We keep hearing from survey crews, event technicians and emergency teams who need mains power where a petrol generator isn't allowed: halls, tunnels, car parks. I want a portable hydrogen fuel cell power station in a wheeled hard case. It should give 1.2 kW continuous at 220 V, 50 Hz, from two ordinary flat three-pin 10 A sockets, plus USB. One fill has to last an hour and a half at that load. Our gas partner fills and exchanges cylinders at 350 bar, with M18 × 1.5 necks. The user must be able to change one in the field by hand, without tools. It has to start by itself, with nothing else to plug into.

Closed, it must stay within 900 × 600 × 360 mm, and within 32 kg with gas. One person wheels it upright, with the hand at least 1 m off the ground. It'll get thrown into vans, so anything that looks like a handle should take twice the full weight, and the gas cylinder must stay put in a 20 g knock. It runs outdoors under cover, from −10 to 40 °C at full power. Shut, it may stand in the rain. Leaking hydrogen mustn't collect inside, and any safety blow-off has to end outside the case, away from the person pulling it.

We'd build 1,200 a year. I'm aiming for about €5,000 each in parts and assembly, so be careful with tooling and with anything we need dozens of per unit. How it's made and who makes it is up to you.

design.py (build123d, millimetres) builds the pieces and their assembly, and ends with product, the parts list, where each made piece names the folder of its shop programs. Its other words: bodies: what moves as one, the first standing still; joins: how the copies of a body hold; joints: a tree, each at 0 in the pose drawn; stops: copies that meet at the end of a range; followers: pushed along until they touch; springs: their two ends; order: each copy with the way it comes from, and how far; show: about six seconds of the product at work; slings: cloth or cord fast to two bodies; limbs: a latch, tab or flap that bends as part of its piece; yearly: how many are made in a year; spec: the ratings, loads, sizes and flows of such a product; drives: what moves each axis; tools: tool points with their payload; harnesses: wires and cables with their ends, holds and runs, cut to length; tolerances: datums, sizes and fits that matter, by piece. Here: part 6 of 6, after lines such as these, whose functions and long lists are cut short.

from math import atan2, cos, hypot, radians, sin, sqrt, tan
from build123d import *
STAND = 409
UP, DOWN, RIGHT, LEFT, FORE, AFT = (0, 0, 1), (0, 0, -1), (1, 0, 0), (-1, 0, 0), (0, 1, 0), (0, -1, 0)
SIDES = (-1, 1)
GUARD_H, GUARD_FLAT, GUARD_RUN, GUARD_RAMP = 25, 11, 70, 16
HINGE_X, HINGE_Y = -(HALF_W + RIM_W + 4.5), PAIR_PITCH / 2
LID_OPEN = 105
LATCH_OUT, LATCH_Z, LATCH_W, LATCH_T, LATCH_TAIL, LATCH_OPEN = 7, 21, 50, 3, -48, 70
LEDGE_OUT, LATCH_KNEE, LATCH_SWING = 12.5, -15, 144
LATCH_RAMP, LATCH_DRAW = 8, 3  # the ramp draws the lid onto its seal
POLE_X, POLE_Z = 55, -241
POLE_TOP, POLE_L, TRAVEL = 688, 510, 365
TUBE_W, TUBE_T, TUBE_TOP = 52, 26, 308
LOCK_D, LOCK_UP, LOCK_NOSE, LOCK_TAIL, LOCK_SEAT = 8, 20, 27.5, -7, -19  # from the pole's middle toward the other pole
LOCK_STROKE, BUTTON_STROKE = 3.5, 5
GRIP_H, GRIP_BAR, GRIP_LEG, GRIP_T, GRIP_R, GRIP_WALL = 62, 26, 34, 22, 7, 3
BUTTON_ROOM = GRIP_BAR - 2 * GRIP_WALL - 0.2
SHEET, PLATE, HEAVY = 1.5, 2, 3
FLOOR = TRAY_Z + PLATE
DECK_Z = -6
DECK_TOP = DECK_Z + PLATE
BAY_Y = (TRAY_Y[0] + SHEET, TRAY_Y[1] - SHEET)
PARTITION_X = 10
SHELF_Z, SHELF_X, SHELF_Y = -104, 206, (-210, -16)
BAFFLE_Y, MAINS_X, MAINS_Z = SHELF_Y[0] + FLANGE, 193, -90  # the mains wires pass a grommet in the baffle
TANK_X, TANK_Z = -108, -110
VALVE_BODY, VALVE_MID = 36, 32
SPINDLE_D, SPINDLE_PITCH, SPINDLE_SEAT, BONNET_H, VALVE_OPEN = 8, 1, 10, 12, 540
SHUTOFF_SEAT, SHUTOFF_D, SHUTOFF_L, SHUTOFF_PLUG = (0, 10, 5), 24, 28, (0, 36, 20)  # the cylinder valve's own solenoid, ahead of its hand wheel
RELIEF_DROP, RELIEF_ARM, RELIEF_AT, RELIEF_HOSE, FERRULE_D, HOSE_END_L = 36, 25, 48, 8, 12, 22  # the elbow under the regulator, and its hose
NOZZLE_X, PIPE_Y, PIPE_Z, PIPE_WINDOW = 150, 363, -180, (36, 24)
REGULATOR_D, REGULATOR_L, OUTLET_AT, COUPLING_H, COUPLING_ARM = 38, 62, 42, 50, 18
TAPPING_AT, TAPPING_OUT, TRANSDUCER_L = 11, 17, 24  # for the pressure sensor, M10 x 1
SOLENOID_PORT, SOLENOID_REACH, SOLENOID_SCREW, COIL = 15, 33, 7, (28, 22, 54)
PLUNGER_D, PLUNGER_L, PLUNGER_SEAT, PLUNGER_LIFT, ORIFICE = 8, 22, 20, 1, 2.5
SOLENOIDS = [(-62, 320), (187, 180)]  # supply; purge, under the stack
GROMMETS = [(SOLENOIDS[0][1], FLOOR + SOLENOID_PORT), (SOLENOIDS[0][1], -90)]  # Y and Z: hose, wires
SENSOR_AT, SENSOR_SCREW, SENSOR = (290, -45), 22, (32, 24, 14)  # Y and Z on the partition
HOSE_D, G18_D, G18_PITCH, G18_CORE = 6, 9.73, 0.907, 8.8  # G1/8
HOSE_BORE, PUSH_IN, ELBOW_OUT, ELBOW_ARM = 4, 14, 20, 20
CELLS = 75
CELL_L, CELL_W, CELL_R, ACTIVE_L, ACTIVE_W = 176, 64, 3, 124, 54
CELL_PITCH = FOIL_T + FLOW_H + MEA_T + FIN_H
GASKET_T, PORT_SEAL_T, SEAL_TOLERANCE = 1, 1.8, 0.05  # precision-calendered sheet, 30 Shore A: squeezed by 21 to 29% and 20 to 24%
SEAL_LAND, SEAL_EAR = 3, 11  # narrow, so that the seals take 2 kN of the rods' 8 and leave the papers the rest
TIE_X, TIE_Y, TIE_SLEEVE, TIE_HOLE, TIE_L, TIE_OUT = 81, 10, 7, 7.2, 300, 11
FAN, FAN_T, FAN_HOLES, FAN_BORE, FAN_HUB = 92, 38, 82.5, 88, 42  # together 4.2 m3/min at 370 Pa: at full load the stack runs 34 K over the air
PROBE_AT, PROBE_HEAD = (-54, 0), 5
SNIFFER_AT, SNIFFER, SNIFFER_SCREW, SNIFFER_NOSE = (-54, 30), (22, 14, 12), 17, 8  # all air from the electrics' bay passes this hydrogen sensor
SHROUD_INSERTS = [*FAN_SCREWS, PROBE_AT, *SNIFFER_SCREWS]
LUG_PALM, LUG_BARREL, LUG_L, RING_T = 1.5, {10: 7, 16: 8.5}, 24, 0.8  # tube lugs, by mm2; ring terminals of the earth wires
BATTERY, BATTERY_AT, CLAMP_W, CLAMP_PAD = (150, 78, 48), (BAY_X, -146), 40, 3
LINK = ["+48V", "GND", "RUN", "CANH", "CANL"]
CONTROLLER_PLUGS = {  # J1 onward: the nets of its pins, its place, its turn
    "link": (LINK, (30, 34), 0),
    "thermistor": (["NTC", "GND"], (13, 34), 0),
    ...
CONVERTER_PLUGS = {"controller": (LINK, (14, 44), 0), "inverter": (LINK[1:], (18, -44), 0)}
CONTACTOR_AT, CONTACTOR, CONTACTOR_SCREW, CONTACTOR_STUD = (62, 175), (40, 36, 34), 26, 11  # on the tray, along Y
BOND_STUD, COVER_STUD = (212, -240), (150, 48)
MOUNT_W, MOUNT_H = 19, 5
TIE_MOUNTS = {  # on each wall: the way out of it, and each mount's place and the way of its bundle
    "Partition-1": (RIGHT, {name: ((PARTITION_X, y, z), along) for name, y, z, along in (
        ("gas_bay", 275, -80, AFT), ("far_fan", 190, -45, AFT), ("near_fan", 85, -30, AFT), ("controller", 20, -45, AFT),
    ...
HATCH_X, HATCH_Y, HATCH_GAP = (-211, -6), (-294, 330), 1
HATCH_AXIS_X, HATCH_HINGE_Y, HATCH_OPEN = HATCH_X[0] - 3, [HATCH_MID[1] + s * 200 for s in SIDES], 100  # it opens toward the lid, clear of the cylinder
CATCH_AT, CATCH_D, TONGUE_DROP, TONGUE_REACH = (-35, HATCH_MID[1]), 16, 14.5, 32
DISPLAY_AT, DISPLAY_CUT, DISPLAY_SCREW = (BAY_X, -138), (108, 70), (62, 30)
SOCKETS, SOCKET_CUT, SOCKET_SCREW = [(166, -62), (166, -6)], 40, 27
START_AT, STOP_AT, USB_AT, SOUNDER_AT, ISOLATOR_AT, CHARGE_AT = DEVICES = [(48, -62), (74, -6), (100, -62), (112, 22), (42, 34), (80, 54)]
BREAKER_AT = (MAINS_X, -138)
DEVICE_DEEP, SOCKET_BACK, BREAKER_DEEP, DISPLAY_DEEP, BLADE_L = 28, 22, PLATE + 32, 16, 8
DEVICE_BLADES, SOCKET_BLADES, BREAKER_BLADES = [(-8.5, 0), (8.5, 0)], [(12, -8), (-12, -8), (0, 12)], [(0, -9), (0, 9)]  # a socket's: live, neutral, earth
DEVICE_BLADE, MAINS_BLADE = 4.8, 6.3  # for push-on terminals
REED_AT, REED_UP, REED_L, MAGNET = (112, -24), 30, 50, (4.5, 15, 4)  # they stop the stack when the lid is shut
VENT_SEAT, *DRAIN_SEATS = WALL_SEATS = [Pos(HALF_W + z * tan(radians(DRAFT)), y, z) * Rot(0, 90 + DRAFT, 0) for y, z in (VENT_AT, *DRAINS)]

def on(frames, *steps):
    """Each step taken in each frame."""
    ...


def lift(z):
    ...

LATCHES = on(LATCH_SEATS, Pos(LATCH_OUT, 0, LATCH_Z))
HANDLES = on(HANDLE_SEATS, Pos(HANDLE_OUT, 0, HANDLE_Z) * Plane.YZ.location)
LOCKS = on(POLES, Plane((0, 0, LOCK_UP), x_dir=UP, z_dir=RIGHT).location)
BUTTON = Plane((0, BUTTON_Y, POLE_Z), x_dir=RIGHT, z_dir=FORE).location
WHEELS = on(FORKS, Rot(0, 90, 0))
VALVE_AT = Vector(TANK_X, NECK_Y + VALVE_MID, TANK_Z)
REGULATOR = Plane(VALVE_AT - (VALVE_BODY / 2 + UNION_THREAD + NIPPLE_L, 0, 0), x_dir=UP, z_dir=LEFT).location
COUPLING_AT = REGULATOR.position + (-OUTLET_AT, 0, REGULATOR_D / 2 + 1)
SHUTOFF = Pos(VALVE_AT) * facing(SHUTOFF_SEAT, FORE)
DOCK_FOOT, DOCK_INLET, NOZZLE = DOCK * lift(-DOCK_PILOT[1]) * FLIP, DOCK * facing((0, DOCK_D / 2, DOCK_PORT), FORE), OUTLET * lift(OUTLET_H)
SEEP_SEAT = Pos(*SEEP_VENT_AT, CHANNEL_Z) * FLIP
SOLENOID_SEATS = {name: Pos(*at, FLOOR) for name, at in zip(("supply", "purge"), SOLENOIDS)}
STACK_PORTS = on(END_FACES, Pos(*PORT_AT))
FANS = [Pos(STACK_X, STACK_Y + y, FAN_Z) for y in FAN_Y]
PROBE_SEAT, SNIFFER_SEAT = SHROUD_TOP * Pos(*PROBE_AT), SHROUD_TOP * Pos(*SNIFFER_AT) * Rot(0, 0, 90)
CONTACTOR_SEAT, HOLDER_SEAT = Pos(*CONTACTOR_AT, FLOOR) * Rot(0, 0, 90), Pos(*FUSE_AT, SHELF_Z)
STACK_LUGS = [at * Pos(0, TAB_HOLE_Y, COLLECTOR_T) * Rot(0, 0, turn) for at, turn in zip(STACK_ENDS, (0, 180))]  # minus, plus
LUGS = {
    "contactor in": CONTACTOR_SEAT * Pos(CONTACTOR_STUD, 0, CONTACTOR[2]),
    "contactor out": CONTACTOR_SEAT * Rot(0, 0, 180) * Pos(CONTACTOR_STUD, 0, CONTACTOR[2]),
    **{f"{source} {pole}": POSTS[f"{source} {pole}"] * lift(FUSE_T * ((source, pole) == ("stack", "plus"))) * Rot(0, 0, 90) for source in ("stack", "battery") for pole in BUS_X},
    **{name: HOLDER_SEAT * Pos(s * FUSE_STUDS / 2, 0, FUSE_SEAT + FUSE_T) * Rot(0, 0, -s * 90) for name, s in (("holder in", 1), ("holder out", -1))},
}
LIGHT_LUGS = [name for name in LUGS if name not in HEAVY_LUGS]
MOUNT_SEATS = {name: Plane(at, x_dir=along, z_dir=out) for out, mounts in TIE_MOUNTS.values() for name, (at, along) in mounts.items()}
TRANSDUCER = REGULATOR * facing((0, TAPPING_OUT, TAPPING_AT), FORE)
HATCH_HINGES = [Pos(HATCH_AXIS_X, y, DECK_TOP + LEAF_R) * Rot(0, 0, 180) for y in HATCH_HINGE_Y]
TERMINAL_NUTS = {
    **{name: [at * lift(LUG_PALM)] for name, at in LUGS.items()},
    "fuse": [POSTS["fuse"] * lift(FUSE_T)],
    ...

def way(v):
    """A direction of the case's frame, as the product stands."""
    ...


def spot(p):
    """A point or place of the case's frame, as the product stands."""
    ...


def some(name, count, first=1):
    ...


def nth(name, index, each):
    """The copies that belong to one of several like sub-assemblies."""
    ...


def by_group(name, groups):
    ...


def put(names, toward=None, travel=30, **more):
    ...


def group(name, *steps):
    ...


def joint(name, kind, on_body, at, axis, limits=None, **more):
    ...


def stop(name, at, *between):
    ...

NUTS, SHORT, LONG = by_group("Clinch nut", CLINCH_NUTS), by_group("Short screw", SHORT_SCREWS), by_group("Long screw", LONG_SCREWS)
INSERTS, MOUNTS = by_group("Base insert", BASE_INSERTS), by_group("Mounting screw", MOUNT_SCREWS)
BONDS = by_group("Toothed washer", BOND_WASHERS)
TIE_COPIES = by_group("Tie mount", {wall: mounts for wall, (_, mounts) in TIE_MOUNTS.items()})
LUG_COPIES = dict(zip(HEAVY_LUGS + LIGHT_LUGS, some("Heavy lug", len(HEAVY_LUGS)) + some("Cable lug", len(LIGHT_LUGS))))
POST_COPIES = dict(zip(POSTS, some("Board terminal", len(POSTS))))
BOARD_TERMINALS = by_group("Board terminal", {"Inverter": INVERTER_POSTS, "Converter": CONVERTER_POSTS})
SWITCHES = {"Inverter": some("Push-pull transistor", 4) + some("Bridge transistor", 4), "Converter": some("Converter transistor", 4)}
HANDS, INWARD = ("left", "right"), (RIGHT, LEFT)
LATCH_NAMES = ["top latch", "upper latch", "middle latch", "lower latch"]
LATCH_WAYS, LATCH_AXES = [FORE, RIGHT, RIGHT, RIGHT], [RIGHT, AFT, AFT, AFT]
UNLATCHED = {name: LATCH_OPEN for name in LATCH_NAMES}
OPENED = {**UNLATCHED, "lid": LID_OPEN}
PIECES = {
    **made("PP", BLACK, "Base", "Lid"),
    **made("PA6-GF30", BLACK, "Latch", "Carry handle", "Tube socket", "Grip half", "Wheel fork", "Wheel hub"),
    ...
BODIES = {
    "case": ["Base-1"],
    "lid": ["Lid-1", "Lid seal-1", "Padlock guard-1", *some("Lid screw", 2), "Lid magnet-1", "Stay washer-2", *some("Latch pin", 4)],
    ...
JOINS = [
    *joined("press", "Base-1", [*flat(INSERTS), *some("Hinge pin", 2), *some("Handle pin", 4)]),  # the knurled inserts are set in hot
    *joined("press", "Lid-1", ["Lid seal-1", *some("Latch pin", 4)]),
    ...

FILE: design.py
JOINTS = [
    joint("lid", "hinge", "case", (HINGE_X, 0, 0), AFT, [0, LID_OPEN], after=UNLATCHED, holds_by="hand"),  # on the lying case it rests past centre, on its stay
    *(joint(name, "hinge", "lid", at, axis, [0, LATCH_SWING], holds_by=[copy, "Base-1"]) for name, at, axis, copy in zip(LATCH_NAMES, LATCHES, LATCH_AXES, some("Latch", 4))),
    joint("top handle", "hinge", "case", HANDLES[0], RIGHT, [0, 90], holds_by=["Wave washer-1", "Carry handle-1"]),
    joint("side handle", "hinge", "case", HANDLES[1], AFT, [0, 90], holds_by=["Wave washer-3", "Carry handle-2"]),
    # the lock pins hold the trolley at both ends, the wipers only on the way
    joint("trolley", "slide", "case", (0, TUBE_TOP, POLE_Z), AFT, [0, TRAVEL], after={"release": BUTTON_STROKE}, holds_by=["Pole wiper-1", "Pole-1"]),
    joint("release", "slide", "trolley", BUTTON, AFT, [0, BUTTON_STROKE]),
    *(joint(f"{hand} lock", "slide", "trolley", at, inward, [-LOCK_STROKE, 0]) for hand, at, inward in zip(HANDS, LOCKS, INWARD)),
    *(joint(f"{hand} wheel", "hinge", "case", at, RIGHT) for hand, at in zip(HANDS, WHEELS)),
    joint("hatch", "hinge", "case", HATCH_HINGES[0], AFT, [0, HATCH_OPEN], after={**OPENED, "catch": 90}, holds_by=["Hinge fixed leaf-1", "Hinge moving leaf-1"]),
    joint("catch", "hinge", "hatch", (*CATCH_AT, DECK_TOP), UP, [0, 90], holds_by=["Catch body-1", "Catch knob-1"]),
    joint("gas valve", "screw", "case", VALVE_AT, UP, [0, VALVE_OPEN], pitch=SPINDLE_PITCH, holds_by=["Cylinder valve-1", "Valve knob-1"]),
    joint("shut-off", "slide", "case", SHUTOFF, FORE, [0, PLUNGER_LIFT]),
    *(joint(name, "slide", "case", at * lift(PLUNGER_SEAT), UP, [0, PLUNGER_LIFT]) for name, at in SOLENOID_SEATS.items()),
    joint("start", "slide", "case", (*START_AT, DECK_TOP), DOWN, [0, 2]),  # its switch springs it back
    joint("stop", "slide", "case", (*STOP_AT, DECK_TOP), DOWN, [0, 4]),  # its switch latches it until it is pulled
    joint("battery switch", "hinge", "case", (*ISOLATOR_AT, DECK_TOP), DOWN, [0, 90], holds_by=["Battery switch-1", "Battery knob-1"]),
    *(joint(f"fan {k}", "hinge", "case", at, UP) for k, at in enumerate(FANS, 1)),
]

STOPS = [
    stop("lid", 0, "Lid-1", "Base-1"),
    *(stop(name, 0, copy, "Lid-1") for name, copy in zip(LATCH_NAMES, some("Latch", 4))),
    stop("top handle", 90, "Carry handle-1", "Base-1"),
    stop("side handle", 90, "Carry handle-2", "Base-1"),
    stop("trolley", 0, "Stop collar-1", "Tube socket-2"),
    stop("trolley", TRAVEL, "Lock housing-1", "Tube socket-1"),
    stop("release", 0, "Release button-1", "Grip half-1"),
    stop("release", BUTTON_STROKE, "Release button-1", "Grip half-1"),
    stop("hatch", 0, "Hatch-1", "Partition-1"),
]


def wheel_steps(k):
    """The tyre, like a handle's grip, is moulded on where it sits."""
    inner, outer, spacers = nth("Bearing inner ring", k, 2), nth("Bearing outer ring", k, 2), nth("Axle spacer", k, 3)
    return [group(f"wheel {k + 1}", put(f"Wheel hub-{k + 1}"), put(f"Tyre-{k + 1}", RIGHT), put([inner[0], outer[0]], LEFT), put(spacers[1], RIGHT), put([inner[1], outer[1]], RIGHT), put(spacers[0], LEFT), put(spacers[2], RIGHT)),
            group(f"castor {k + 1}", put(f"Wheel fork-{k + 1}"), put(f"@wheel {k + 1}", DOWN, 60), put(f"Axle-{k + 1}", LEFT, 60), put(f"Axle clip-{k + 1}", DOWN, 20))]


def pole_steps(k):
    return [group(f"pole {k + 1}", put(f"Pole-{k + 1}"), put(f"Stop collar-{k + 1}", AFT, 150), put(f"Lock housing-{k + 1}", AFT, 60), put([f"Collar pin-{k + 1}", f"Pole pin-{2 * k + 1}"], DOWN)),
            group(f"tube {k + 1}", put(f"Outer tube-{k + 1}"), put(nth("Eyelet", k, 2), INWARD[k], 10))]


def layer_steps(k):
    layers = [nth("Port seal", k, 2), f"@plate {k + 1}", f"Anode gasket-{k + 1}", *(nth("Membrane assembly", k, 1) if k < CELLS else [])]
    return [group(f"plate {k + 1}", put(f"Bipolar plate-{k + 1}"), put(f"Cathode fin-{k + 1}", AFT, 5), put(nth("Port bridge", k, 2), FORE, 5)), *(put(layer, FORE, TIE_L - k * CELL_PITCH) for layer in layers)]


def stage_steps(name, k, first, *coils):
    pads, screws = (nth(plain, k, 4) + some(bridge, len(SWITCHES[name]) - 4) for plain, bridge in (("Thermal pad", "Ceramic pad"), ("Transistor screw", "Insulating screw")))
    return [group(f"{name} board", put(f"{name} board-1"), put(BOARD_TERMINALS[name], UP), *(put(wound, UP, 60) for wound in coils)),
            put(f"{name} heat sink-1"), put(pads, UP), put(SWITCHES[name], UP), put(some("Transistor washer", len(pads), first), UP), put(screws, UP),
            put(nth("Board spacer", k, 4), UP), put(f"@{name} board", UP), put(nth("Board screw", k, 4), UP)]


def bulkhead_steps(k, copy, nuts):
    inward = TIE_MOUNTS[copy][0]
    return [put(copy), put(NUTS[nuts], DOWN, 10), put(NUTS[f"{nuts} foot"], UP, 10), put([*TIE_COPIES[copy], f"Corner seal-{k}"], inward)]


def bolted(*names, toward=UP):
    """The lugs, washers and nuts of those terminals."""
    lugs = [LUG_COPIES[name] for name in names if name in LUGS]
    washers, nuts = ([copy for name in names for copy in by_group(piece, TERMINAL_NUTS)[name]] for piece in ("Terminal washer", "Terminal nut"))
    return [put(copies, toward, 15) for copies in (lugs, washers, nuts) if copies]


ORDER = [
    # wheels, trolley and handles on the base
    put("Base-1"), put(INSERTS["tray"], UP, 240), put(INSERTS["trolley"] + INSERTS["wheels"], DOWN, 100), put("Vent-1", RIGHT, 40), put("Vent nut-1", LEFT), put("Padlock guard-2", FORE),
    put("Seep vent-1", DOWN, 60), put("Seep vent nut-1", UP), put("Nozzle grommet-1", FORE),
    *wheel_steps(0), *wheel_steps(1), put("@castor 1", DOWN, 100), put("@castor 2", DOWN, 100), put(MOUNTS["wheels"], DOWN, 100),
    *pole_steps(0), *pole_steps(1),
    group("release", put("Release button-1"), put(some("Push rod", 2), AFT), put("Button spring-1", AFT)),
    group("grip", put("Grip half-2"), put("@release", UP), put("Grip half-1", UP), put(nth("Grip screw", 0, 2), UP), put(nth("Grip screw", 1, 2), DOWN)),
    group("trolley", put("Tube socket-1"), put("@tube 1", FORE), put("@tube 2", FORE), put("@pole 1", FORE, 160), put("@pole 2", FORE, 160), put("Tube socket-2", FORE, 420), put(some("Pole wiper", 2), FORE, 420),
          *(put(f"{name}-{k + 1}", INWARD[k], travel) for k in range(2) for name, travel in (("Lock spring", 48), ("Lock pin", 36))),
          put("@grip", FORE, POLE_L), put(["Pole pin-2", "Pole pin-4"], DOWN)),
    put("@trolley", DOWN, 50), put(MOUNTS["trolley"], DOWN, 50),
    *(step for k, out in enumerate((FORE, RIGHT), 1) for step in (
        group(f"handle {k}", put(f"Carry handle-{k}"), put(f"Handle grip-{k}", DOWN)), put(f"@handle {k}", out, 40), put(nth("Wave washer", k - 1, 2), out))),
    *(put(pin, out, 40) for pin, out in zip(some("Handle pin", 4), (RIGHT, LEFT, AFT, FORE))),
    # stack
    group("shroud", put("Shroud-1"), put(some("Shroud insert", len(SHROUD_INSERTS)), UP), *(put([f"Fan frame-{k}", f"Fan rotor-{k}"], UP) for k in (1, 2)), put([*some("Fan screw", 8), "Stack thermistor-1", "Exhaust sensor-1"], UP, 60),
          put(SHORT["sniffer"], UP, 60)),
    group("collector 2", put("Current collector-2"), put("Thick contact paper-1", AFT)),
    # every layer is piled on the sleeves; a press closes the pile, and spacers and nuts go on under its load
    group("stack", put("End plate-1"), put(some("Tie rod", 4), FORE, 50), put(nth("Disc washer", 0, 4), AFT), put(nth("Tie nut", 0, 4), AFT), put(some("Rod sleeve", 4), FORE, TIE_L),
          *(put(name, FORE, TIE_L) for name in ("Insulator-1", "Port O-ring-1", "Current collector-1")),
          *(step for k in range(CELLS + 1) for step in layer_steps(k)),
          *(put(name, FORE, 60) for name in ("@collector 2", "Insulator-2", "Port O-ring-2", "End plate-2")),
          *(put(f"{name}-{k}", out, 60) for k, out in ((1, AFT), (2, FORE)) for name in ("Fitting O-ring", "Stack elbow")),
          put(some("Tie spacer", 4), FORE, 60), put(nth("Disc washer", 1, 4), FORE), put(nth("Tie nut", 1, 4), FORE),
          put("@shroud", UP), put(some("Shroud washer", 4), UP, 80), put(SHORT["shroud"], UP, 80), put("Stack bracket-2", FORE, 50), put(MOUNTS["stack inlet"], FORE)),
    # power electronics
    group("transformer", put("Bobbin-1"), *(put(f"{name}-1", in_place="wound") for name in ("Primary winding", "Winding barrier", "Secondary winding")), put("Ferrite core-1", AFT, 40), put("Ferrite core-2", FORE, 40)),
    group("output choke", put("Choke core-1"), put("Output choke winding-1", in_place="wound")),
    group("converter choke", put("Choke core-2"), put("Converter choke winding-1", in_place="wound")),
    group("inverter", *stage_steps("Inverter", 0, 1, "@transformer", "@output choke")),
    group("converter", *stage_steps("Converter", 1, 9, "@converter choke"), put("Stack fuse-1", UP), *bolted("fuse")),
    group("clamp", put("Battery clamp-1"), put("Battery pad-1", DOWN, 60)),
    group("shelf", put("Shelf-1"), put(NUTS["shelf"] + some("Standoff", 4), DOWN), put(TIE_COPIES["Shelf-1"], UP)),
    group("baffle", put("Baffle-1"), put("Mains grommet-1", AFT), put(NUTS["baffle"], FORE)),
    # chassis
    group("relief line", put("Relief dock-1"), put("Relief pipe-1", FORE), put("Relief elbow-1", RIGHT)),
    group("bulkhead 1", *bulkhead_steps(1, "Bulkhead-1", "low bulkhead")),
    group("bulkhead 2", *bulkhead_steps(2, "Head bulkhead-1", "high bulkhead"),
          put("@relief line", turn={"at": spot((TANK_X + 12, BAY_Y[1] + SHEET / 2, PIPE_Z)), "axis": way(UP), "angle": 60}, path=[way(Vector(-280, 0).rotate(Axis.Z, 60))]), put("Vent nut-2", AFT), put("Hose end-1", FORE)),
    group("partition", put("Partition-1"), put(NUTS["spine"], DOWN, 10), put(NUTS["spine foot"], UP, 10), put(NUTS["shelf side"], LEFT), put(NUTS["sensor"] + some("Grommet", 2) + some("End seal", 2) + TIE_COPIES["Partition-1"], RIGHT), put("Hydrogen sensor-1", LEFT), put(SHORT["sensor"], LEFT)),
    group("side", put("Side panel-1"), put("Side seal-1", RIGHT)),
    group("pan", put("Drip pan-1"), put("Fitting O-ring-5", DOWN), put("Drip elbow-1", DOWN)),
    group("beam", put("Buffer beam-1"), put(NUTS["beam"], FORE)),
    group("yoke", put("Neck yoke-1"), put("Yoke pad-1", AFT)),
    group("chassis", put("Tray-1"), put([*NUTS["tray"], "Earth stud-1"], DOWN), *(put([f"{name.title()} valve-1", *BODIES[name]], UP) for name in SOLENOID_SEATS), put(SHORT["valves"], DOWN),
          put([*some("Cradle", 2), "Stack bracket-1", "Contactor-1", *TIE_COPIES["Tray-1"]], UP, 70), put("@yoke", UP, 70), put(SHORT["brackets"], UP, 130), put(some("Cradle pad", 4), UP, 120),
          *bolted("contactor in", "contactor out"), put("@stack", UP, 100), put(MOUNTS["stack outlet"], AFT), put(SHORT["floating bracket"], UP, 130),
          *(step for k, inward, outward in ((1, FORE, AFT), (2, AFT, FORE)) for step in (
              put(f"Lug screw-{k}", path=[way(Vector(inward) * 60), way(Vector(RIGHT) * 120)]), *(put(f"{name}-{k}", outward, 12) for name in ("Stack lug", "Lug washer", "Lug nut")))),
          put("@inverter", UP, 220), put("@converter", UP, 220), put(SHORT["sinks"], UP, 220), put(some("Bus bar", 2), UP), *bolted("bars", "stack minus", "stack plus"),
          put("@bulkhead 2", path=[way((0, 0, 3)), way((0, 110, 0))]), put("@partition", path=[way((0, -25, 0)), way((0, 0, 220))]), put("@bulkhead 1", AFT),
          put("Tray washer-7", DOWN), put(SHORT["walls"] + MOUNTS["dock"], DOWN), put(some("Boss seal", 4), DOWN),
          put("@shelf", UP, 40), put(SHORT["shelf feet"], UP, 220), put(SHORT["shelf side"], RIGHT), put("@baffle", UP, 110),
          put(["Battery-1", "Fuse holder-1", "Controller board-1"], UP, 110), put("@clamp", UP, 110), put(SHORT["shelf top"] + some("Controller screw", 4), UP, 110),
          put("Battery fuse-1", UP, 110), *bolted("battery minus", "battery plus"), *bolted("holder in", "holder out", "tray bond"),
          put(some("Rim rail", 2), UP), put("@beam", FORE), put("Buffer-1", FORE), put(LONG["low rail"] + SHORT["beam"] + MOUNTS["buffer"], AFT), put(LONG["high rail"], FORE),
          put("@pan", UP, 100), put(SHORT["pan"], AFT), put("@side", UP, 220)),
    # nozzle and tubes go in through the wall, and line the chassis up before it is screwed down
    put("@chassis", UP, 240), put("Relief nozzle-1", FORE), put("Blow-off plug-1", (0, 1, 1)), put(["Purge tube-1", "Drip tube-1"], RIGHT, 70), put(some("Drain", 2), RIGHT),
    put(some("Tray washer", 6), UP, 240), put(MOUNTS["tray"], UP, 240),
    # hydrogen store
    group("store", put("Hydrogen cylinder-1"), put("Cylinder handle-1", in_place="tied"), put("Neck O-ring-1", FORE), put(["Cylinder valve-1", "Valve knob-1", "Cylinder plunger-1"], FORE), put("Relief O-ring-1", DOWN)),
    group("regulator", put(["Regulator-1", "Regulator nut-1"]), put("Regulator O-ring-1", RIGHT),
          put("Fitting O-ring-3", FORE), put("Pressure sensor-1", FORE), put("Fitting O-ring-4", UP), put("Quick coupling-1", UP, 90)),
    put("@store", UP, 220), put(some("Cylinder strap", 2), in_place="tied"), put(some("Strap buckle", 2), UP, 60),
    put("@regulator", path=[way((-10, 0, 0)), way((0, 0, 72)), way((20, 0, 0)), way((0, 0, 120))]),
    # cover plate and hatch
    group("cover", put("Cover plate-1"), put([*NUTS["cover"], "Earth terminal-1"], DOWN), put("Earth stud-2", UP),
          put(["Fan gasket-1", "Breaker-1", "Lid switch-1"], DOWN), *(put(f"{name}-1", UP) for name in ("Filter frame", "Air filter", "Intake grille")),
          put(["Display-1", *some("Mains socket", 2), "USB outlet-1", "Sounder-1", "Charging inlet-1"], UP, 60),
          *(put([f"{name} switch-1", f"{name} {cap}-1"], UP, 60) for name, cap in (("Start", "button"), ("Stop", "button"), ("Battery", "knob"))),
          put([*some("Device nut", len(DEVICES)), "Bush nut-3"], DOWN, 50), put(BONDS["panel"], UP), put(SHORT["panel"] + nth("Bush nut", 0, 2), UP), *bolted("earth"), *bolted("cover bond", toward=DOWN), put("Earth wing nut-1", UP)),
    put("@cover", UP, 60), put(SHORT["cover"], UP),
    group("hatch", put("Hatch-1"), put(NUTS["hatch"], DOWN), *(put([f"Hinge fixed leaf-{k}", f"Hinge moving leaf-{k}"], UP) for k in (1, 2)), put(BONDS["hatch"], UP), put(SHORT["hatch"], UP),
          put(["Catch body-1", "Catch knob-1"], UP), put("Catch nut-1", DOWN), put("Catch tongue-1", DOWN), put("Catch screw-1", DOWN)),
    put("@hatch", turn={"at": spot((HATCH_X[1], 0, DECK_Z)), "axis": way(FORE), "angle": 2}, path=[way((-10, 0, 0)), way((0, 0, 50))]), put(BONDS["hinges"], UP), put(SHORT["hinges"], UP),
    # lid
    group("lid", put("Lid-1"), put("Lid seal-1", DOWN, 60), put("Lid magnet-1", DOWN, 60), put("Lid screw-2", DOWN, 60), put("Padlock guard-1", FORE),
          put("Lid stay-1", DOWN, 60), put("Stay washer-2", AFT), put("Lid screw-1", DOWN, 20)),
    put("@lid", UP, 60), put("Hinge pin-1", AFT, 110), put("Hinge pin-2", FORE, 110),
    # the stay's foot is screwed down with the lid swung open
    *(put(name, UP, 80, aside={copy: way((0, 0, 200)) for copy in BODIES["lid"] if "Latch" not in copy}) for name in ("Stay washer-1", *LONG["stay"])),
    *(step for k, (out, axis) in enumerate(zip(LATCH_WAYS, LATCH_AXES), 1) for step in (put(f"Latch-{k}", out), put(f"Latch pin-{k}", axis, 70))),
]


def end(by, copy, at, out, after=None, **more):
    return {"on": copy, "by": by, "at": spot(at), "out": way(out), **({"after": after} if after else {}), **more}


def socket_of(board, plugs, name, **more):
    return {"board": f"{board} board-1", "ref": f"J{list(plugs).index(name) + 1}", **more}


def controller_plug(name, **more):
    return socket_of("Controller", CONTROLLER_PLUGS, name, **more)


def spades(copy, at, deep, places, pins, width=MAINS_BLADE):
    """Push-on terminals under a device in the cover plate."""
    return end(f"spade {width}", copy, (*at, DECK_TOP - deep), DOWN, pins={pin: spot((at[0] + x, at[1] + y, DECK_TOP - deep)) for pin, (x, y) in zip(pins, places)})


def lug(name, copy=None):
    """The cable's end in a lug on the stack (0: minus, 1: plus), or in a named one."""
    seat, drawn, d = (LUGS[name], LUG_COPIES[name], 5) if name in LUGS else (STACK_LUGS[name], f"Stack lug-{name + 1}", 6)
    return end(f"ring M{d}", copy or POST_COPIES[name], seat * Pos(LUG_L, 0, LUG_BARREL[10 if name in LIGHT_LUGS else 16] / 2 + 0.1), [round(v) for v in seat.x_axis.direction], drawn=drawn)


def tied(**bundles):
    """A cable tie on each of those mounts, round a bundle so many mm across."""
    return {name: {"tie": f"Tie mount-{list(MOUNT_SEATS).index(name) + 1}", "at": spot(MOUNT_SEATS[name].offset(MOUNT_H + d / 2).origin), "along": way(MOUNT_SEATS[name].x_dir)}
            for name, d in bundles.items()}


def breakout(at, along):
    return {"at": spot(at), "along": way(along)}


def run(*items, **more):
    """Ends and holds, with the free lengths and the points between them."""
    return {"via": [spot(item) if isinstance(item, tuple) else item for item in items], **more}


def hose(name, after, start, finish, *items, kind="PU hose 6x4", d=HOSE_D, **ties):
    """A hose between two fittings, each (copy, mouth, way out)."""
    return {"name": name, "after": after, "ends": {"a": end("fitting", *start), "b": end("fitting", *finish)}, "holds": tied(**ties),
            "runs": [run("a", *items, "b")], "cables": [{"kind": kind, "d": d, "from": "a", "to": "b"}]}


def port(name, side):
    seat = SOLENOID_SEATS[name]
    return f"{name.title()} valve-1", seat * Pos(side * SOLENOID_REACH, 0, SOLENOID_PORT), [side * round(v) for v in seat.x_axis.direction]


def passage(bar, inlet, outlet, valve=None, opened=None):
    return {"of": "hydrogen", "bar": bar, "in": spot(inlet), "out": spot(outlet), **({"open": opened, "shut": {**opened, valve: 0}} if valve else {})}


def power_lead(name, after, net, start, finish, *items, mm2=10, **ties):
    return {"name": name, "after": after, "ends": {"a": start, "b": finish}, "holds": tied(**ties), "runs": [run("a", *items, "b")],
            "wires": [[net, "a.1", "b.1", f"{mm2} mm2 {'black' if net == 'GND' else 'red'} silicone", 38]]}


def fed(plug, *wires):
    """The wires of one of the controller's plugs, from pin 1 on: each (where to, size and colour, amps)."""
    return [[net, f"{plug}.{pin}", *wire] for pin, (net, wire) in enumerate(zip(CONTROLLER_PLUGS[plug][0], wires), 1)]


def link(name, after, start, finish, nets, amps, *items, size="AWG22"):
    return {"name": name, "after": after, "ends": {"a": start, "b": finish}, "runs": [run("a", *items, "b", cover="twisted")],
            "wires": [[net, f"a.{pin}", f"b.{pin}", f"{size} {LINK_COLOURS[net]}", amps if net in LINK[:2] else 0.05] for pin, net in enumerate(nets, 1)]}


def mains(*chains):
    """Each net with the pins that it links in turn."""
    return [[net, a, b, f"1.5 mm2 {MAINS_COLOURS[net]}", *([6.4] if net != "PE" else [])] for net, *pins in chains for a, b in zip(pins, pins[1:])]


def mains_pair(out, other, **more):
    """One half of the keyed plug pair between the chassis and the cover plate."""
    return {"by": "Mega-Fit 2x2", "at": spot((MAINS_X, BREAKER_AT[1], MAINS_Z)), "out": way(out), "row": way(RIGHT), "mates": f"{other}.pair", **more}


LINK_COLOURS = dict(zip(LINK, ("red", "black", "orange", "yellow", "green")))
FAN_LEADS = [("black", 1), ("red", 1), ("yellow", 0.01), ("blue", 0.01)]
MAINS_COLOURS = {"L": "brown", "L2": "brown", "N": "blue", "PE": "green-yellow"}
OUTLET_MOUTH, INLET_MOUTH = on(STACK_PORTS, Pos(0, ELBOW_ARM, ELBOW_OUT))
BATTERY_FACE, COIL_Z = BATTERY_AT[1] + BATTERY[1] / 2, FLOOR + COIL[2] - 15

# Supplies, and what they reach:
#   stack, 40-75 V 38 A: collectors, contactor, 50 A fuse, converter board; 16 mm2
#   battery bus, 48 V 38 A: battery, 40 A fuse and converter board, 10 mm2; on to the inverter board by the bus bars, and fused at 4 A to the controller by its link
#   the pack's leads are dead until the battery switch is on; it then precharges the bus, and tells the converter over CAN what charge it will take
#   charging, 54.6 V 2 A: from the inlet to the pack's own port, by the battery loom
#   mains, 220 V 6.4 A: inverter board, breaker, both sockets; earth to the studs of tray and cover plate; 1.5 mm2
#   FANS, 48 V switched and fused at 3 A on the controller: two fans (1 A each, with PWM and tachometer) by the partition loom
#   auxiliary, 12 V 3 A, made on the controller: USB outlet and sounder by the panel loom
#   RUN, 12 V through the stop button: the cylinder's solenoid and the supply valve (partition loom), purge valve and contactor coil (coil loom), and the enable of both power boards (links)
#   signals, 5 V, at the controller: both hydrogen sensors, pressure sensor and stack thermistor (partition loom), start button, lid switch and display (panel loom); CAN in the links
# The cover plate is wired on the bench, and parts from the chassis at three keyed plugs.
# The purge line lies below the stack all the way to its drain, and each purge blows it clear.
# The cylinder is shut at its neck whenever its solenoid is dead: by stop button, lid switch, either hydrogen sensor or battery switch.
# A second press of the start button shuts that solenoid first, and the stack uses up the gas behind it, which unloads the hand nut.
# If the pressure sensor doesn't fall under 2 bar, the solenoid leaks, and the sounder calls for the hand wheel until it does.
HARNESSES = [
    hose("Supply hose", "@regulator", ("Quick coupling-1", COUPLING_AT + (0, COUPLING_ARM, COUPLING_H), FORE), port("supply", -1), 130, "supply", 145, supply=HOSE_D),
    hose("Feed hose", "@partition", port("supply", 1), ("Stack elbow-2", INLET_MOUTH, DOWN), 105, (PARTITION_X, *GROMMETS[0])),
    hose("Purge hose", "@stack", ("Stack elbow-1", OUTLET_MOUTH, DOWN), port("purge", -1), 102, "purge", 105, purge=HOSE_D),
    hose("Regulator relief hose", "@regulator", ("Regulator-1", REGULATOR * Pos(-RELIEF_DROP, RELIEF_ARM, RELIEF_AT), FORE), ("Hose end-1", DOCK_INLET * lift(HOSE_END_L), FORE), 140,
         kind="steel-braided PTFE hose 8x5", d=RELIEF_HOSE),
    power_lead("Stack plus lead", "Stack lug-2", "CELLS", lug(1, "Current collector-2"), lug("contactor in", "Contactor-1"), 91, mm2=16),
    power_lead("Contactor lead", LUG_COPIES["stack plus"], "STACK", lug("contactor out", "Contactor-1"), lug("stack plus"), 140, (96, 66, -174), mm2=16),
    power_lead("Stack minus lead", LUG_COPIES["stack minus"], "GND", lug(0, "Current collector-1"), lug("stack minus"), 105, (54, 72, -160), mm2=16),
    power_lead("Battery plus lead", LUG_COPIES["holder in"], "BATTERY", end("lead", "Battery-1", (172, BATTERY_FACE, -84), FORE), lug("holder in", "Fuse holder-1"), 55),
    power_lead("Fuse lead", LUG_COPIES["holder out"], "BUS", lug("holder out", "Fuse holder-1"), lug("battery plus"), 120, (158, 42, -122)),
    power_lead("Battery minus lead", LUG_COPIES["battery minus"], "GND", end("lead", "Battery-1", (129, BATTERY_FACE, -84), FORE), lug("battery minus"), 106, "battery", 114, (136, 42, -127), battery=6.5),
    {"name": "Partition loom", "after": "Controller board-1",
     "ends": {**{f"motor{k}": end("lead", f"Fan frame-{k}", at * Pos(0.2 - FAN / 2, 0, FAN_T - 8), LEFT, row=way(FORE)) for k, at in enumerate(FANS, 1)},
              **{f"fan{k}": controller_plug(f"fan{k}", keyed="either fan may take either socket") for k in (1, 2)}, **{name: controller_plug(name) for name in ("gas", "thermistor", "exhaust")},
              "probe": end("lead", "Stack thermistor-1", PROBE_SEAT * lift(PROBE_HEAD), UP),
              "sniffer": end("lead", "Exhaust sensor-1", SNIFFER_SEAT * Pos(0, SNIFFER[1] / 2, SNIFFER[2] - 4), LEFT, row=way(FORE)),
              "valve": end("M8 3", "Supply valve-1", (SOLENOIDS[0][0] + COIL[0] / 2, SOLENOIDS[0][1], COIL_Z), RIGHT, exit=way(UP), fitted_in_place=True),
              "leak": end("JST PH 3", "Hydrogen sensor-1", (PARTITION_X - SHEET - SENSOR[2] / 2, SENSOR_AT[0], SENSOR_AT[1] - SENSOR[1] / 2), DOWN, row=way(FORE), fitted_in_place=True),
              "gauge": end("M8 3", "Pressure sensor-1", TRANSDUCER * lift(TRANSDUCER_L), FORE, exit=way(RIGHT), after="@regulator", fitted_in_place=True),
              "cylinder": end("M8 4", "Cylinder valve-1", VALVE_AT + SHUTOFF_PLUG, UP, exit=way(RIGHT), after="@store", fitted_in_place=True)},
     "holds": {**tied(pressure=2.5, gas_bay=5.5, far_fan=6.5, near_fan=7.5, controller=7.5), "y": breakout((-14, *GROMMETS[1]), RIGHT)},
     "runs": [run("gauge", 90, "pressure", 70, "y"), run("valve", 90, "y"), run("leak", 60, "y"), run("cylinder", 100, "y"),
              run("y", 85, (PARTITION_X, *GROMMETS[1]), (30, 310, -87), "gas_bay", cover="shrink"),  # lined with hot melt, which stops the gaps between the wires
              run("gas_bay", 100, "far_fan", 110, "near_fan", 70, "controller", cover="ties"),
              run("motor2", 85, "far_fan"), run("sniffer", 60, "far_fan"), run("probe", 125, "near_fan"), run("motor1", 85, "near_fan"),
              run("controller", 85, "fan1"), run("controller", 100, "fan2"), run("controller", 90, "gas"), run("controller", 105, "thermistor"), run("controller", 120, "exhaust")],
     "wires": [*(wire for k in (1, 2) for wire in fed(f"fan{k}", *((f"motor{k}.{pin}", f"AWG24 {colour}", amps) for pin, (colour, amps) in enumerate(FAN_LEADS, 1)))),
               *fed("thermistor", *((f"probe.{pin}", "AWG26 white", 0.001) for pin in (1, 2))),
               *fed("exhaust", *((f"sniffer.{pin}", f"AWG26 {colour}", 0.1) for pin, colour in enumerate(("red", "black", "white"), 1))),
               *fed("gas", ("valve.1", "AWG24 orange", 0.25), ("valve.2", "AWG24 grey", 0.25),
                    *((f"{sensor}.{pin}", f"AWG26 {colour}", 0.1) for sensor in ("leak", "gauge") for pin, colour in enumerate(("red", "black", "white"), 1)),
                    ("cylinder.1", "AWG24 orange", 0.35), ("cylinder.2", "AWG24 grey", 0.35))]},
    {"name": "Coil loom", "after": "Controller board-1",
     "ends": {"coils": controller_plug("coils"), "coil": end("lead", "Contactor-1", CONTACTOR_SEAT * Pos(-10, CONTACTOR[1] / 2, CONTACTOR[2] / 2), LEFT),
              "valve": end("lead", "Purge valve-1", (SOLENOIDS[1][0], SOLENOIDS[1][1] - COIL[1] / 2, COIL_Z), AFT)},
     "holds": tied(floor=2.5, contactor=3.5, riser=3.5),
     "runs": [run("coil", 75, "contactor", 145, (17, 25, -175), "riser", 100, (26, -8, -72), "coils"), run("valve", 110, "floor", 115, (40, 130, -196), "contactor")],
     "wires": fed("coils", *((f"{unit}.{pin}", f"AWG24 {colour}", 0.25) for unit in ("coil", "valve") for pin, colour in enumerate(("orange", "grey"), 1)))},

    {"name": "Panel loom", "after": "Earth wing nut-1",
     "ends": {"panel": controller_plug("panel", after="@cover"), "display": end("JST PH 4", "Display-1", (DISPLAY_AT[0] - 34, DISPLAY_AT[1] + (DISPLAY_CUT[1] - 1) / 2, DECK_Z - 9), FORE, row=way(RIGHT)),
              "lid": end("lead", "Lid switch-1", (*REED_AT, DECK_TOP + REED_UP - REED_L), DOWN),
              **{name: spades(copy, at, DEVICE_DEEP, DEVICE_BLADES, "12", DEVICE_BLADE) for name, copy, at in zip(("start", "stop", "usb", "alarm"), ("Start switch-1", "Stop switch-1", "USB outlet-1", "Sounder-1"), DEVICES)}},
     "holds": {"y": breakout((72, -42, -64), FORE)},
     "runs": [run("panel", 135, (30, -92, -62), "start"), run("panel", 72, "y", 95, (66, 8, -72), "stop"), run("y", 125, (96, 10, -76), "alarm"),
              run("panel", 135, (114, -94, -60), "usb"), run("panel", 145, (76, -56, -40), "display"), run("y", 100, (126, -40, -66), "lid")],
     "wires": fed("panel", ("start.1", "AWG22 violet", 0.001), ("start.2", "AWG22 violet", 0.001), ("stop.1", "AWG22 red", 1.1), ("stop.2", "AWG22 orange", 1.1), ("usb.1", "AWG22 red", 1.2), ("usb.2", "AWG22 black", 1.2),
                  *((f"display.{pin}", f"AWG26 {colour}", 0.3) for pin, colour in enumerate(("red", "black", "white", "green"), 1)), *((f"lid.{pin}", "AWG26 grey", 0.001) for pin in (1, 2)),
                  ("alarm.1", "AWG22 red", 0.02), ("alarm.2", "AWG22 grey", 0.02))},
    {"name": "Battery loom", "after": "Earth wing nut-1",
     "ends": {"pack": end("Micro-Fit 2x2", "Battery-1", (42, BATTERY_FACE - 10, SHELF_Z + BATTERY[2]), UP, row=way(RIGHT), after="@cover"),
              **{name: spades(copy, at, DEVICE_DEEP, DEVICE_BLADES, "12", DEVICE_BLADE) for name, copy, at in (("switch", "Battery switch-1", ISOLATOR_AT), ("inlet", "Charging inlet-1", CHARGE_AT))}},
     "holds": {"y": breakout((44, -10, -62), FORE)},
     "runs": [run("pack", 140, (28, -62, -40), "y", 60, "switch"), run("y", 90, "inlet")],
     "wires": [["ON_FEED", "pack.1", "switch.1", "AWG22 violet", 0.001], ["ON", "pack.2", "switch.2", "AWG22 violet", 0.001],
               ["CHARGE", "pack.3", "inlet.1", "AWG22 red", 2], ["CHARGE_RETURN", "pack.4", "inlet.2", "AWG22 black", 2]]},
    link("Battery link", "Controller board-1", controller_plug("battery"), end("JST PH 2", "Battery-1", (150, BATTERY_FACE, -68), FORE, row=way(RIGHT)), LINK[3:], 0.05, 70, size="AWG24"),
    link("Controller link", "Controller board-1", controller_plug("link"), socket_of("Converter", CONVERTER_PLUGS, "controller"), LINK, 2.7, 130, (110, -10, -68)),
    link("Inverter link", "Bus bar-1", socket_of("Converter", CONVERTER_PLUGS, "inverter"), {"board": "Inverter board-1", "ref": "J1"}, LINK[1:], 0.05, 60),
    {"name": "Mains loom", "after": "Battery fuse-1",
     "ends": {"inverter_out": {"board": "Inverter board-1", "ref": "J2", "out": way(AFT)}, "tray": end("ring M5", "Earth stud-1", (*BOND_STUD, FLOOR), AFT, row=way(UP)),
              "pair": mains_pair(AFT, "Socket loom", fitted_in_place=True)},
     "holds": tied(inverter=7, intake=7, baffle=7),
     "runs": [run("inverter_out", 60, "inverter"), run("tray", 150, (205, -292, -198), (155, -308, -165), "inverter"),
              run("inverter", 128, (155, -275, -92), "intake", 48, (MAINS_X, BAFFLE_Y, MAINS_Z), "baffle", 27, "pair", cover="sleeve")],
     "wires": mains(("L", "inverter_out.2", "pair.1"), ("N", "inverter_out.1", "pair.2"), ("PE", "inverter_out.3", "tray.1", "pair.3"))},
    {"name": "Socket loom", "after": "Earth wing nut-1",
     "ends": {"pair": mains_pair(FORE, "Mains loom", after="@cover"), "breaker": spades("Breaker-1", BREAKER_AT, BREAKER_DEEP, BREAKER_BLADES, "12"),
              **{f"socket{k}": spades(f"Mains socket-{k}", at, SOCKET_BACK, SOCKET_BLADES, ("L", "N", "PE")) for k, at in enumerate(SOCKETS, 1)},
              "cover": end("ring M5", "Earth stud-2", (*COVER_STUD, DECK_Z), AFT, row=way(DOWN))},
     "holds": {"y": breakout((206, -90, -58), AFT)},
     "runs": [run("pair", 145, (198, -60, -88), (206, -50, -66), "y", cover="sleeve"), run("y", 75, (209, -125, -70), "breaker"), run("y", 85, (185, -95, -70), "socket1", 80, "socket2", 80, "cover")],
     "wires": mains(("L", "pair.1", "breaker.1"), ("L2", "breaker.2", "socket1.L", "socket2.L"), ("N", "pair.2", "socket1.N", "socket2.N"), ("PE", "pair.3", "socket1.PE", "socket2.PE", "cover.1"))},
]

product = {
    "name": "portable hydrogen fuel cell power station",
    "yearly": 1200,
    "pieces": PIECES,
    "bodies": BODIES,
    "joins": JOINS,
    "joints": JOINTS,
    "stops": STOPS,
    "limbs": [{"name": f"{name} hook", "of": copy, "box": [[-LATCH_RAMP, -LATCH_W, LATCH_TAIL - LATCH_Z - 1], [GUARD_H, LATCH_W, LATCH_KNEE]], "at": spot(at * Pos(GUARD_H - LATCH_OUT - 4, 0, LATCH_KNEE)), "axis": way(axis), "range": [0, 2]}
              for name, copy, at, axis in zip(LATCH_NAMES, some("Latch", 4), LATCHES, LATCH_AXES)],
    "followers": [
        *({"joint": f"{hand} lock", "between": [f"Lock pin-{k}", f"Push rod-{k}"], "toward": 1} for k, hand in enumerate(HANDS, 1)),
        *({"joint": f"{name} hook", "between": [f"{name} hook", "Base-1"], "toward": -1} for name in LATCH_NAMES),
    ],
    "springs": [
        *({"copy": f"Lock spring-{k}", "from": ["trolley", spot(at * lift(LOCK_SEAT))], "to": [f"{hand} lock", spot(at * lift(LOCK_TAIL))]} for k, (hand, at) in enumerate(zip(HANDS, LOCKS), 1)),
        {"copy": "Button spring-1", "from": ["trolley", spot(BUTTON * lift(-BUTTON_ROOM))], "to": ["release", spot(BUTTON * lift(GRIP_WALL + 1))]},
    ],
    "slings": [["Lid stay-1", "case", "lid"]],
    "drives": [
        *({"joint": f"fan {k}", "by": [f"Fan frame-{k}", f"Fan rotor-{k}"], "rated": 0.03, "peak": 0.06, "speed": 66000, "brake": False} for k in (1, 2)),
        *({"joint": name, "by": [f"{name.title()} valve-1", *BODIES[name]], "rated": 3, "peak": 5, "speed": 100, "brake": False} for name in SOLENOID_SEATS),
        {"joint": "shut-off", "by": ["Cylinder valve-1", "Cylinder plunger-1"], "rated": 3, "peak": 5, "speed": 100, "brake": False},  # its pilot stage is left off
    ],
    "harnesses": HARNESSES,
    "order": ORDER,
    "tolerances": {name: {"datums": [[0, (ACTIVE_W + SEAL_LAND) / 2, 0]], "features": [{"at": [0, (ACTIVE_W + SEAL_LAND) / 2, thick], "place": SEAL_TOLERANCE}]}
                   for name, thick in (("Anode gasket", GASKET_T), ("Port seal", PORT_SEAL_T))},
    "show": [
        {"move": {"release": BUTTON_STROKE}, "seconds": 0.3},
        {"move": {"trolley": TRAVEL, "top handle": 90, "side handle": 90}, "seconds": 0.9},
        {"move": {"release": 0, "top handle": 0, "side handle": 0}, "seconds": 0.4},
        {"move": UNLATCHED, "seconds": 0.4},
        {"move": {"lid": LID_OPEN}, "seconds": 1.2},
        {"move": {"catch": 90}, "seconds": 0.3},
        {"move": {"hatch": 80}, "seconds": 0.7},
        {"move": {"gas valve": VALVE_OPEN, "battery switch": 90}, "seconds": 0.7},
        {"move": {"start": 2}, "seconds": 0.2},
        {"move": {"start": 0, "shut-off": PLUNGER_LIFT, "supply": PLUNGER_LIFT, "purge": PLUNGER_LIFT}, "seconds": 0.2},
        {"move": {"purge": 0, "fan 1": 1800, "fan 2": 1800}, "seconds": 1.6, "steady": True},
    ],
    "spec": {
        "size": [522, 323, STAND + POLE_TOP + GRIP_H],  # with the trolley out; 816 high with it in
        "grams": 28500,
        # it runs lying, with the lid open and out of the rain; in air over 31 C the controller cuts the output back
        "volts": 220, "amps": 6.4, "hz": 50, "watts": 1400, "watts_lost": 2170, "cooling": "forced air", "celsius": [-10, 40], "use": "outdoor",
        "ka": 0.6,  # a short on the battery bus
        "mates": [["Base-1", "gland hole M12", spot(VENT_SEAT), way(RIGHT)], *(["Cover plate-1", "22 mm hole", spot((*at, DECK_TOP)), way(UP)] for at in (START_AT, STOP_AT, SOUNDER_AT, ISOLATOR_AT)),
                  ["Base-1", "gland hole M25", spot(SEEP_SEAT), way(DOWN)], ["Fuse holder-1", "strip holder 30"], ["Battery fuse-1", "strip fuse 30"], ["Ferrite core-1", "ETD core 59"], ["Bobbin-1", "ETD bobbin 59"]],
        "flows": [*(passage(350, VALVE_AT - (0, VALVE_MID + 18, 0), REGULATOR, valve, {"shut-off": PLUNGER_LIFT, "gas valve": VALVE_OPEN}) for valve in ("shut-off", "gas valve")),
                  *(passage(0.6, *(at * Pos(s * (SOLENOID_REACH - 8), 0, SOLENOID_PORT) for s in SIDES), name, {name: PLUNGER_LIFT}) for name, at in SOLENOID_SEATS.items()),
                  passage(0.6, INLET_MOUTH * Pos(0, -2), OUTLET_MOUTH * Pos(0, -2))],
        "swap": {"pull": way(UP), "grip": "Cylinder handle-1", "release": "catch", "live": False, "tools": False},  # straps, the regulator's hand nut and the solenoid's plug are undone too; the relief lifts out of its dock
        "loads": [{"on": "Carry handle-1", "newtons": 560, "way": way(FORE)},  # lifted with a jerk
                  {"on": "Grip half-1", "newtons": 140, "way": way(DOWN)},  # tipped onto the wheels
                  {"on": "Grip half-1", "newtons": 2000, "way": way(FORE)}],  # proof pull on the locked trolley
    },
}
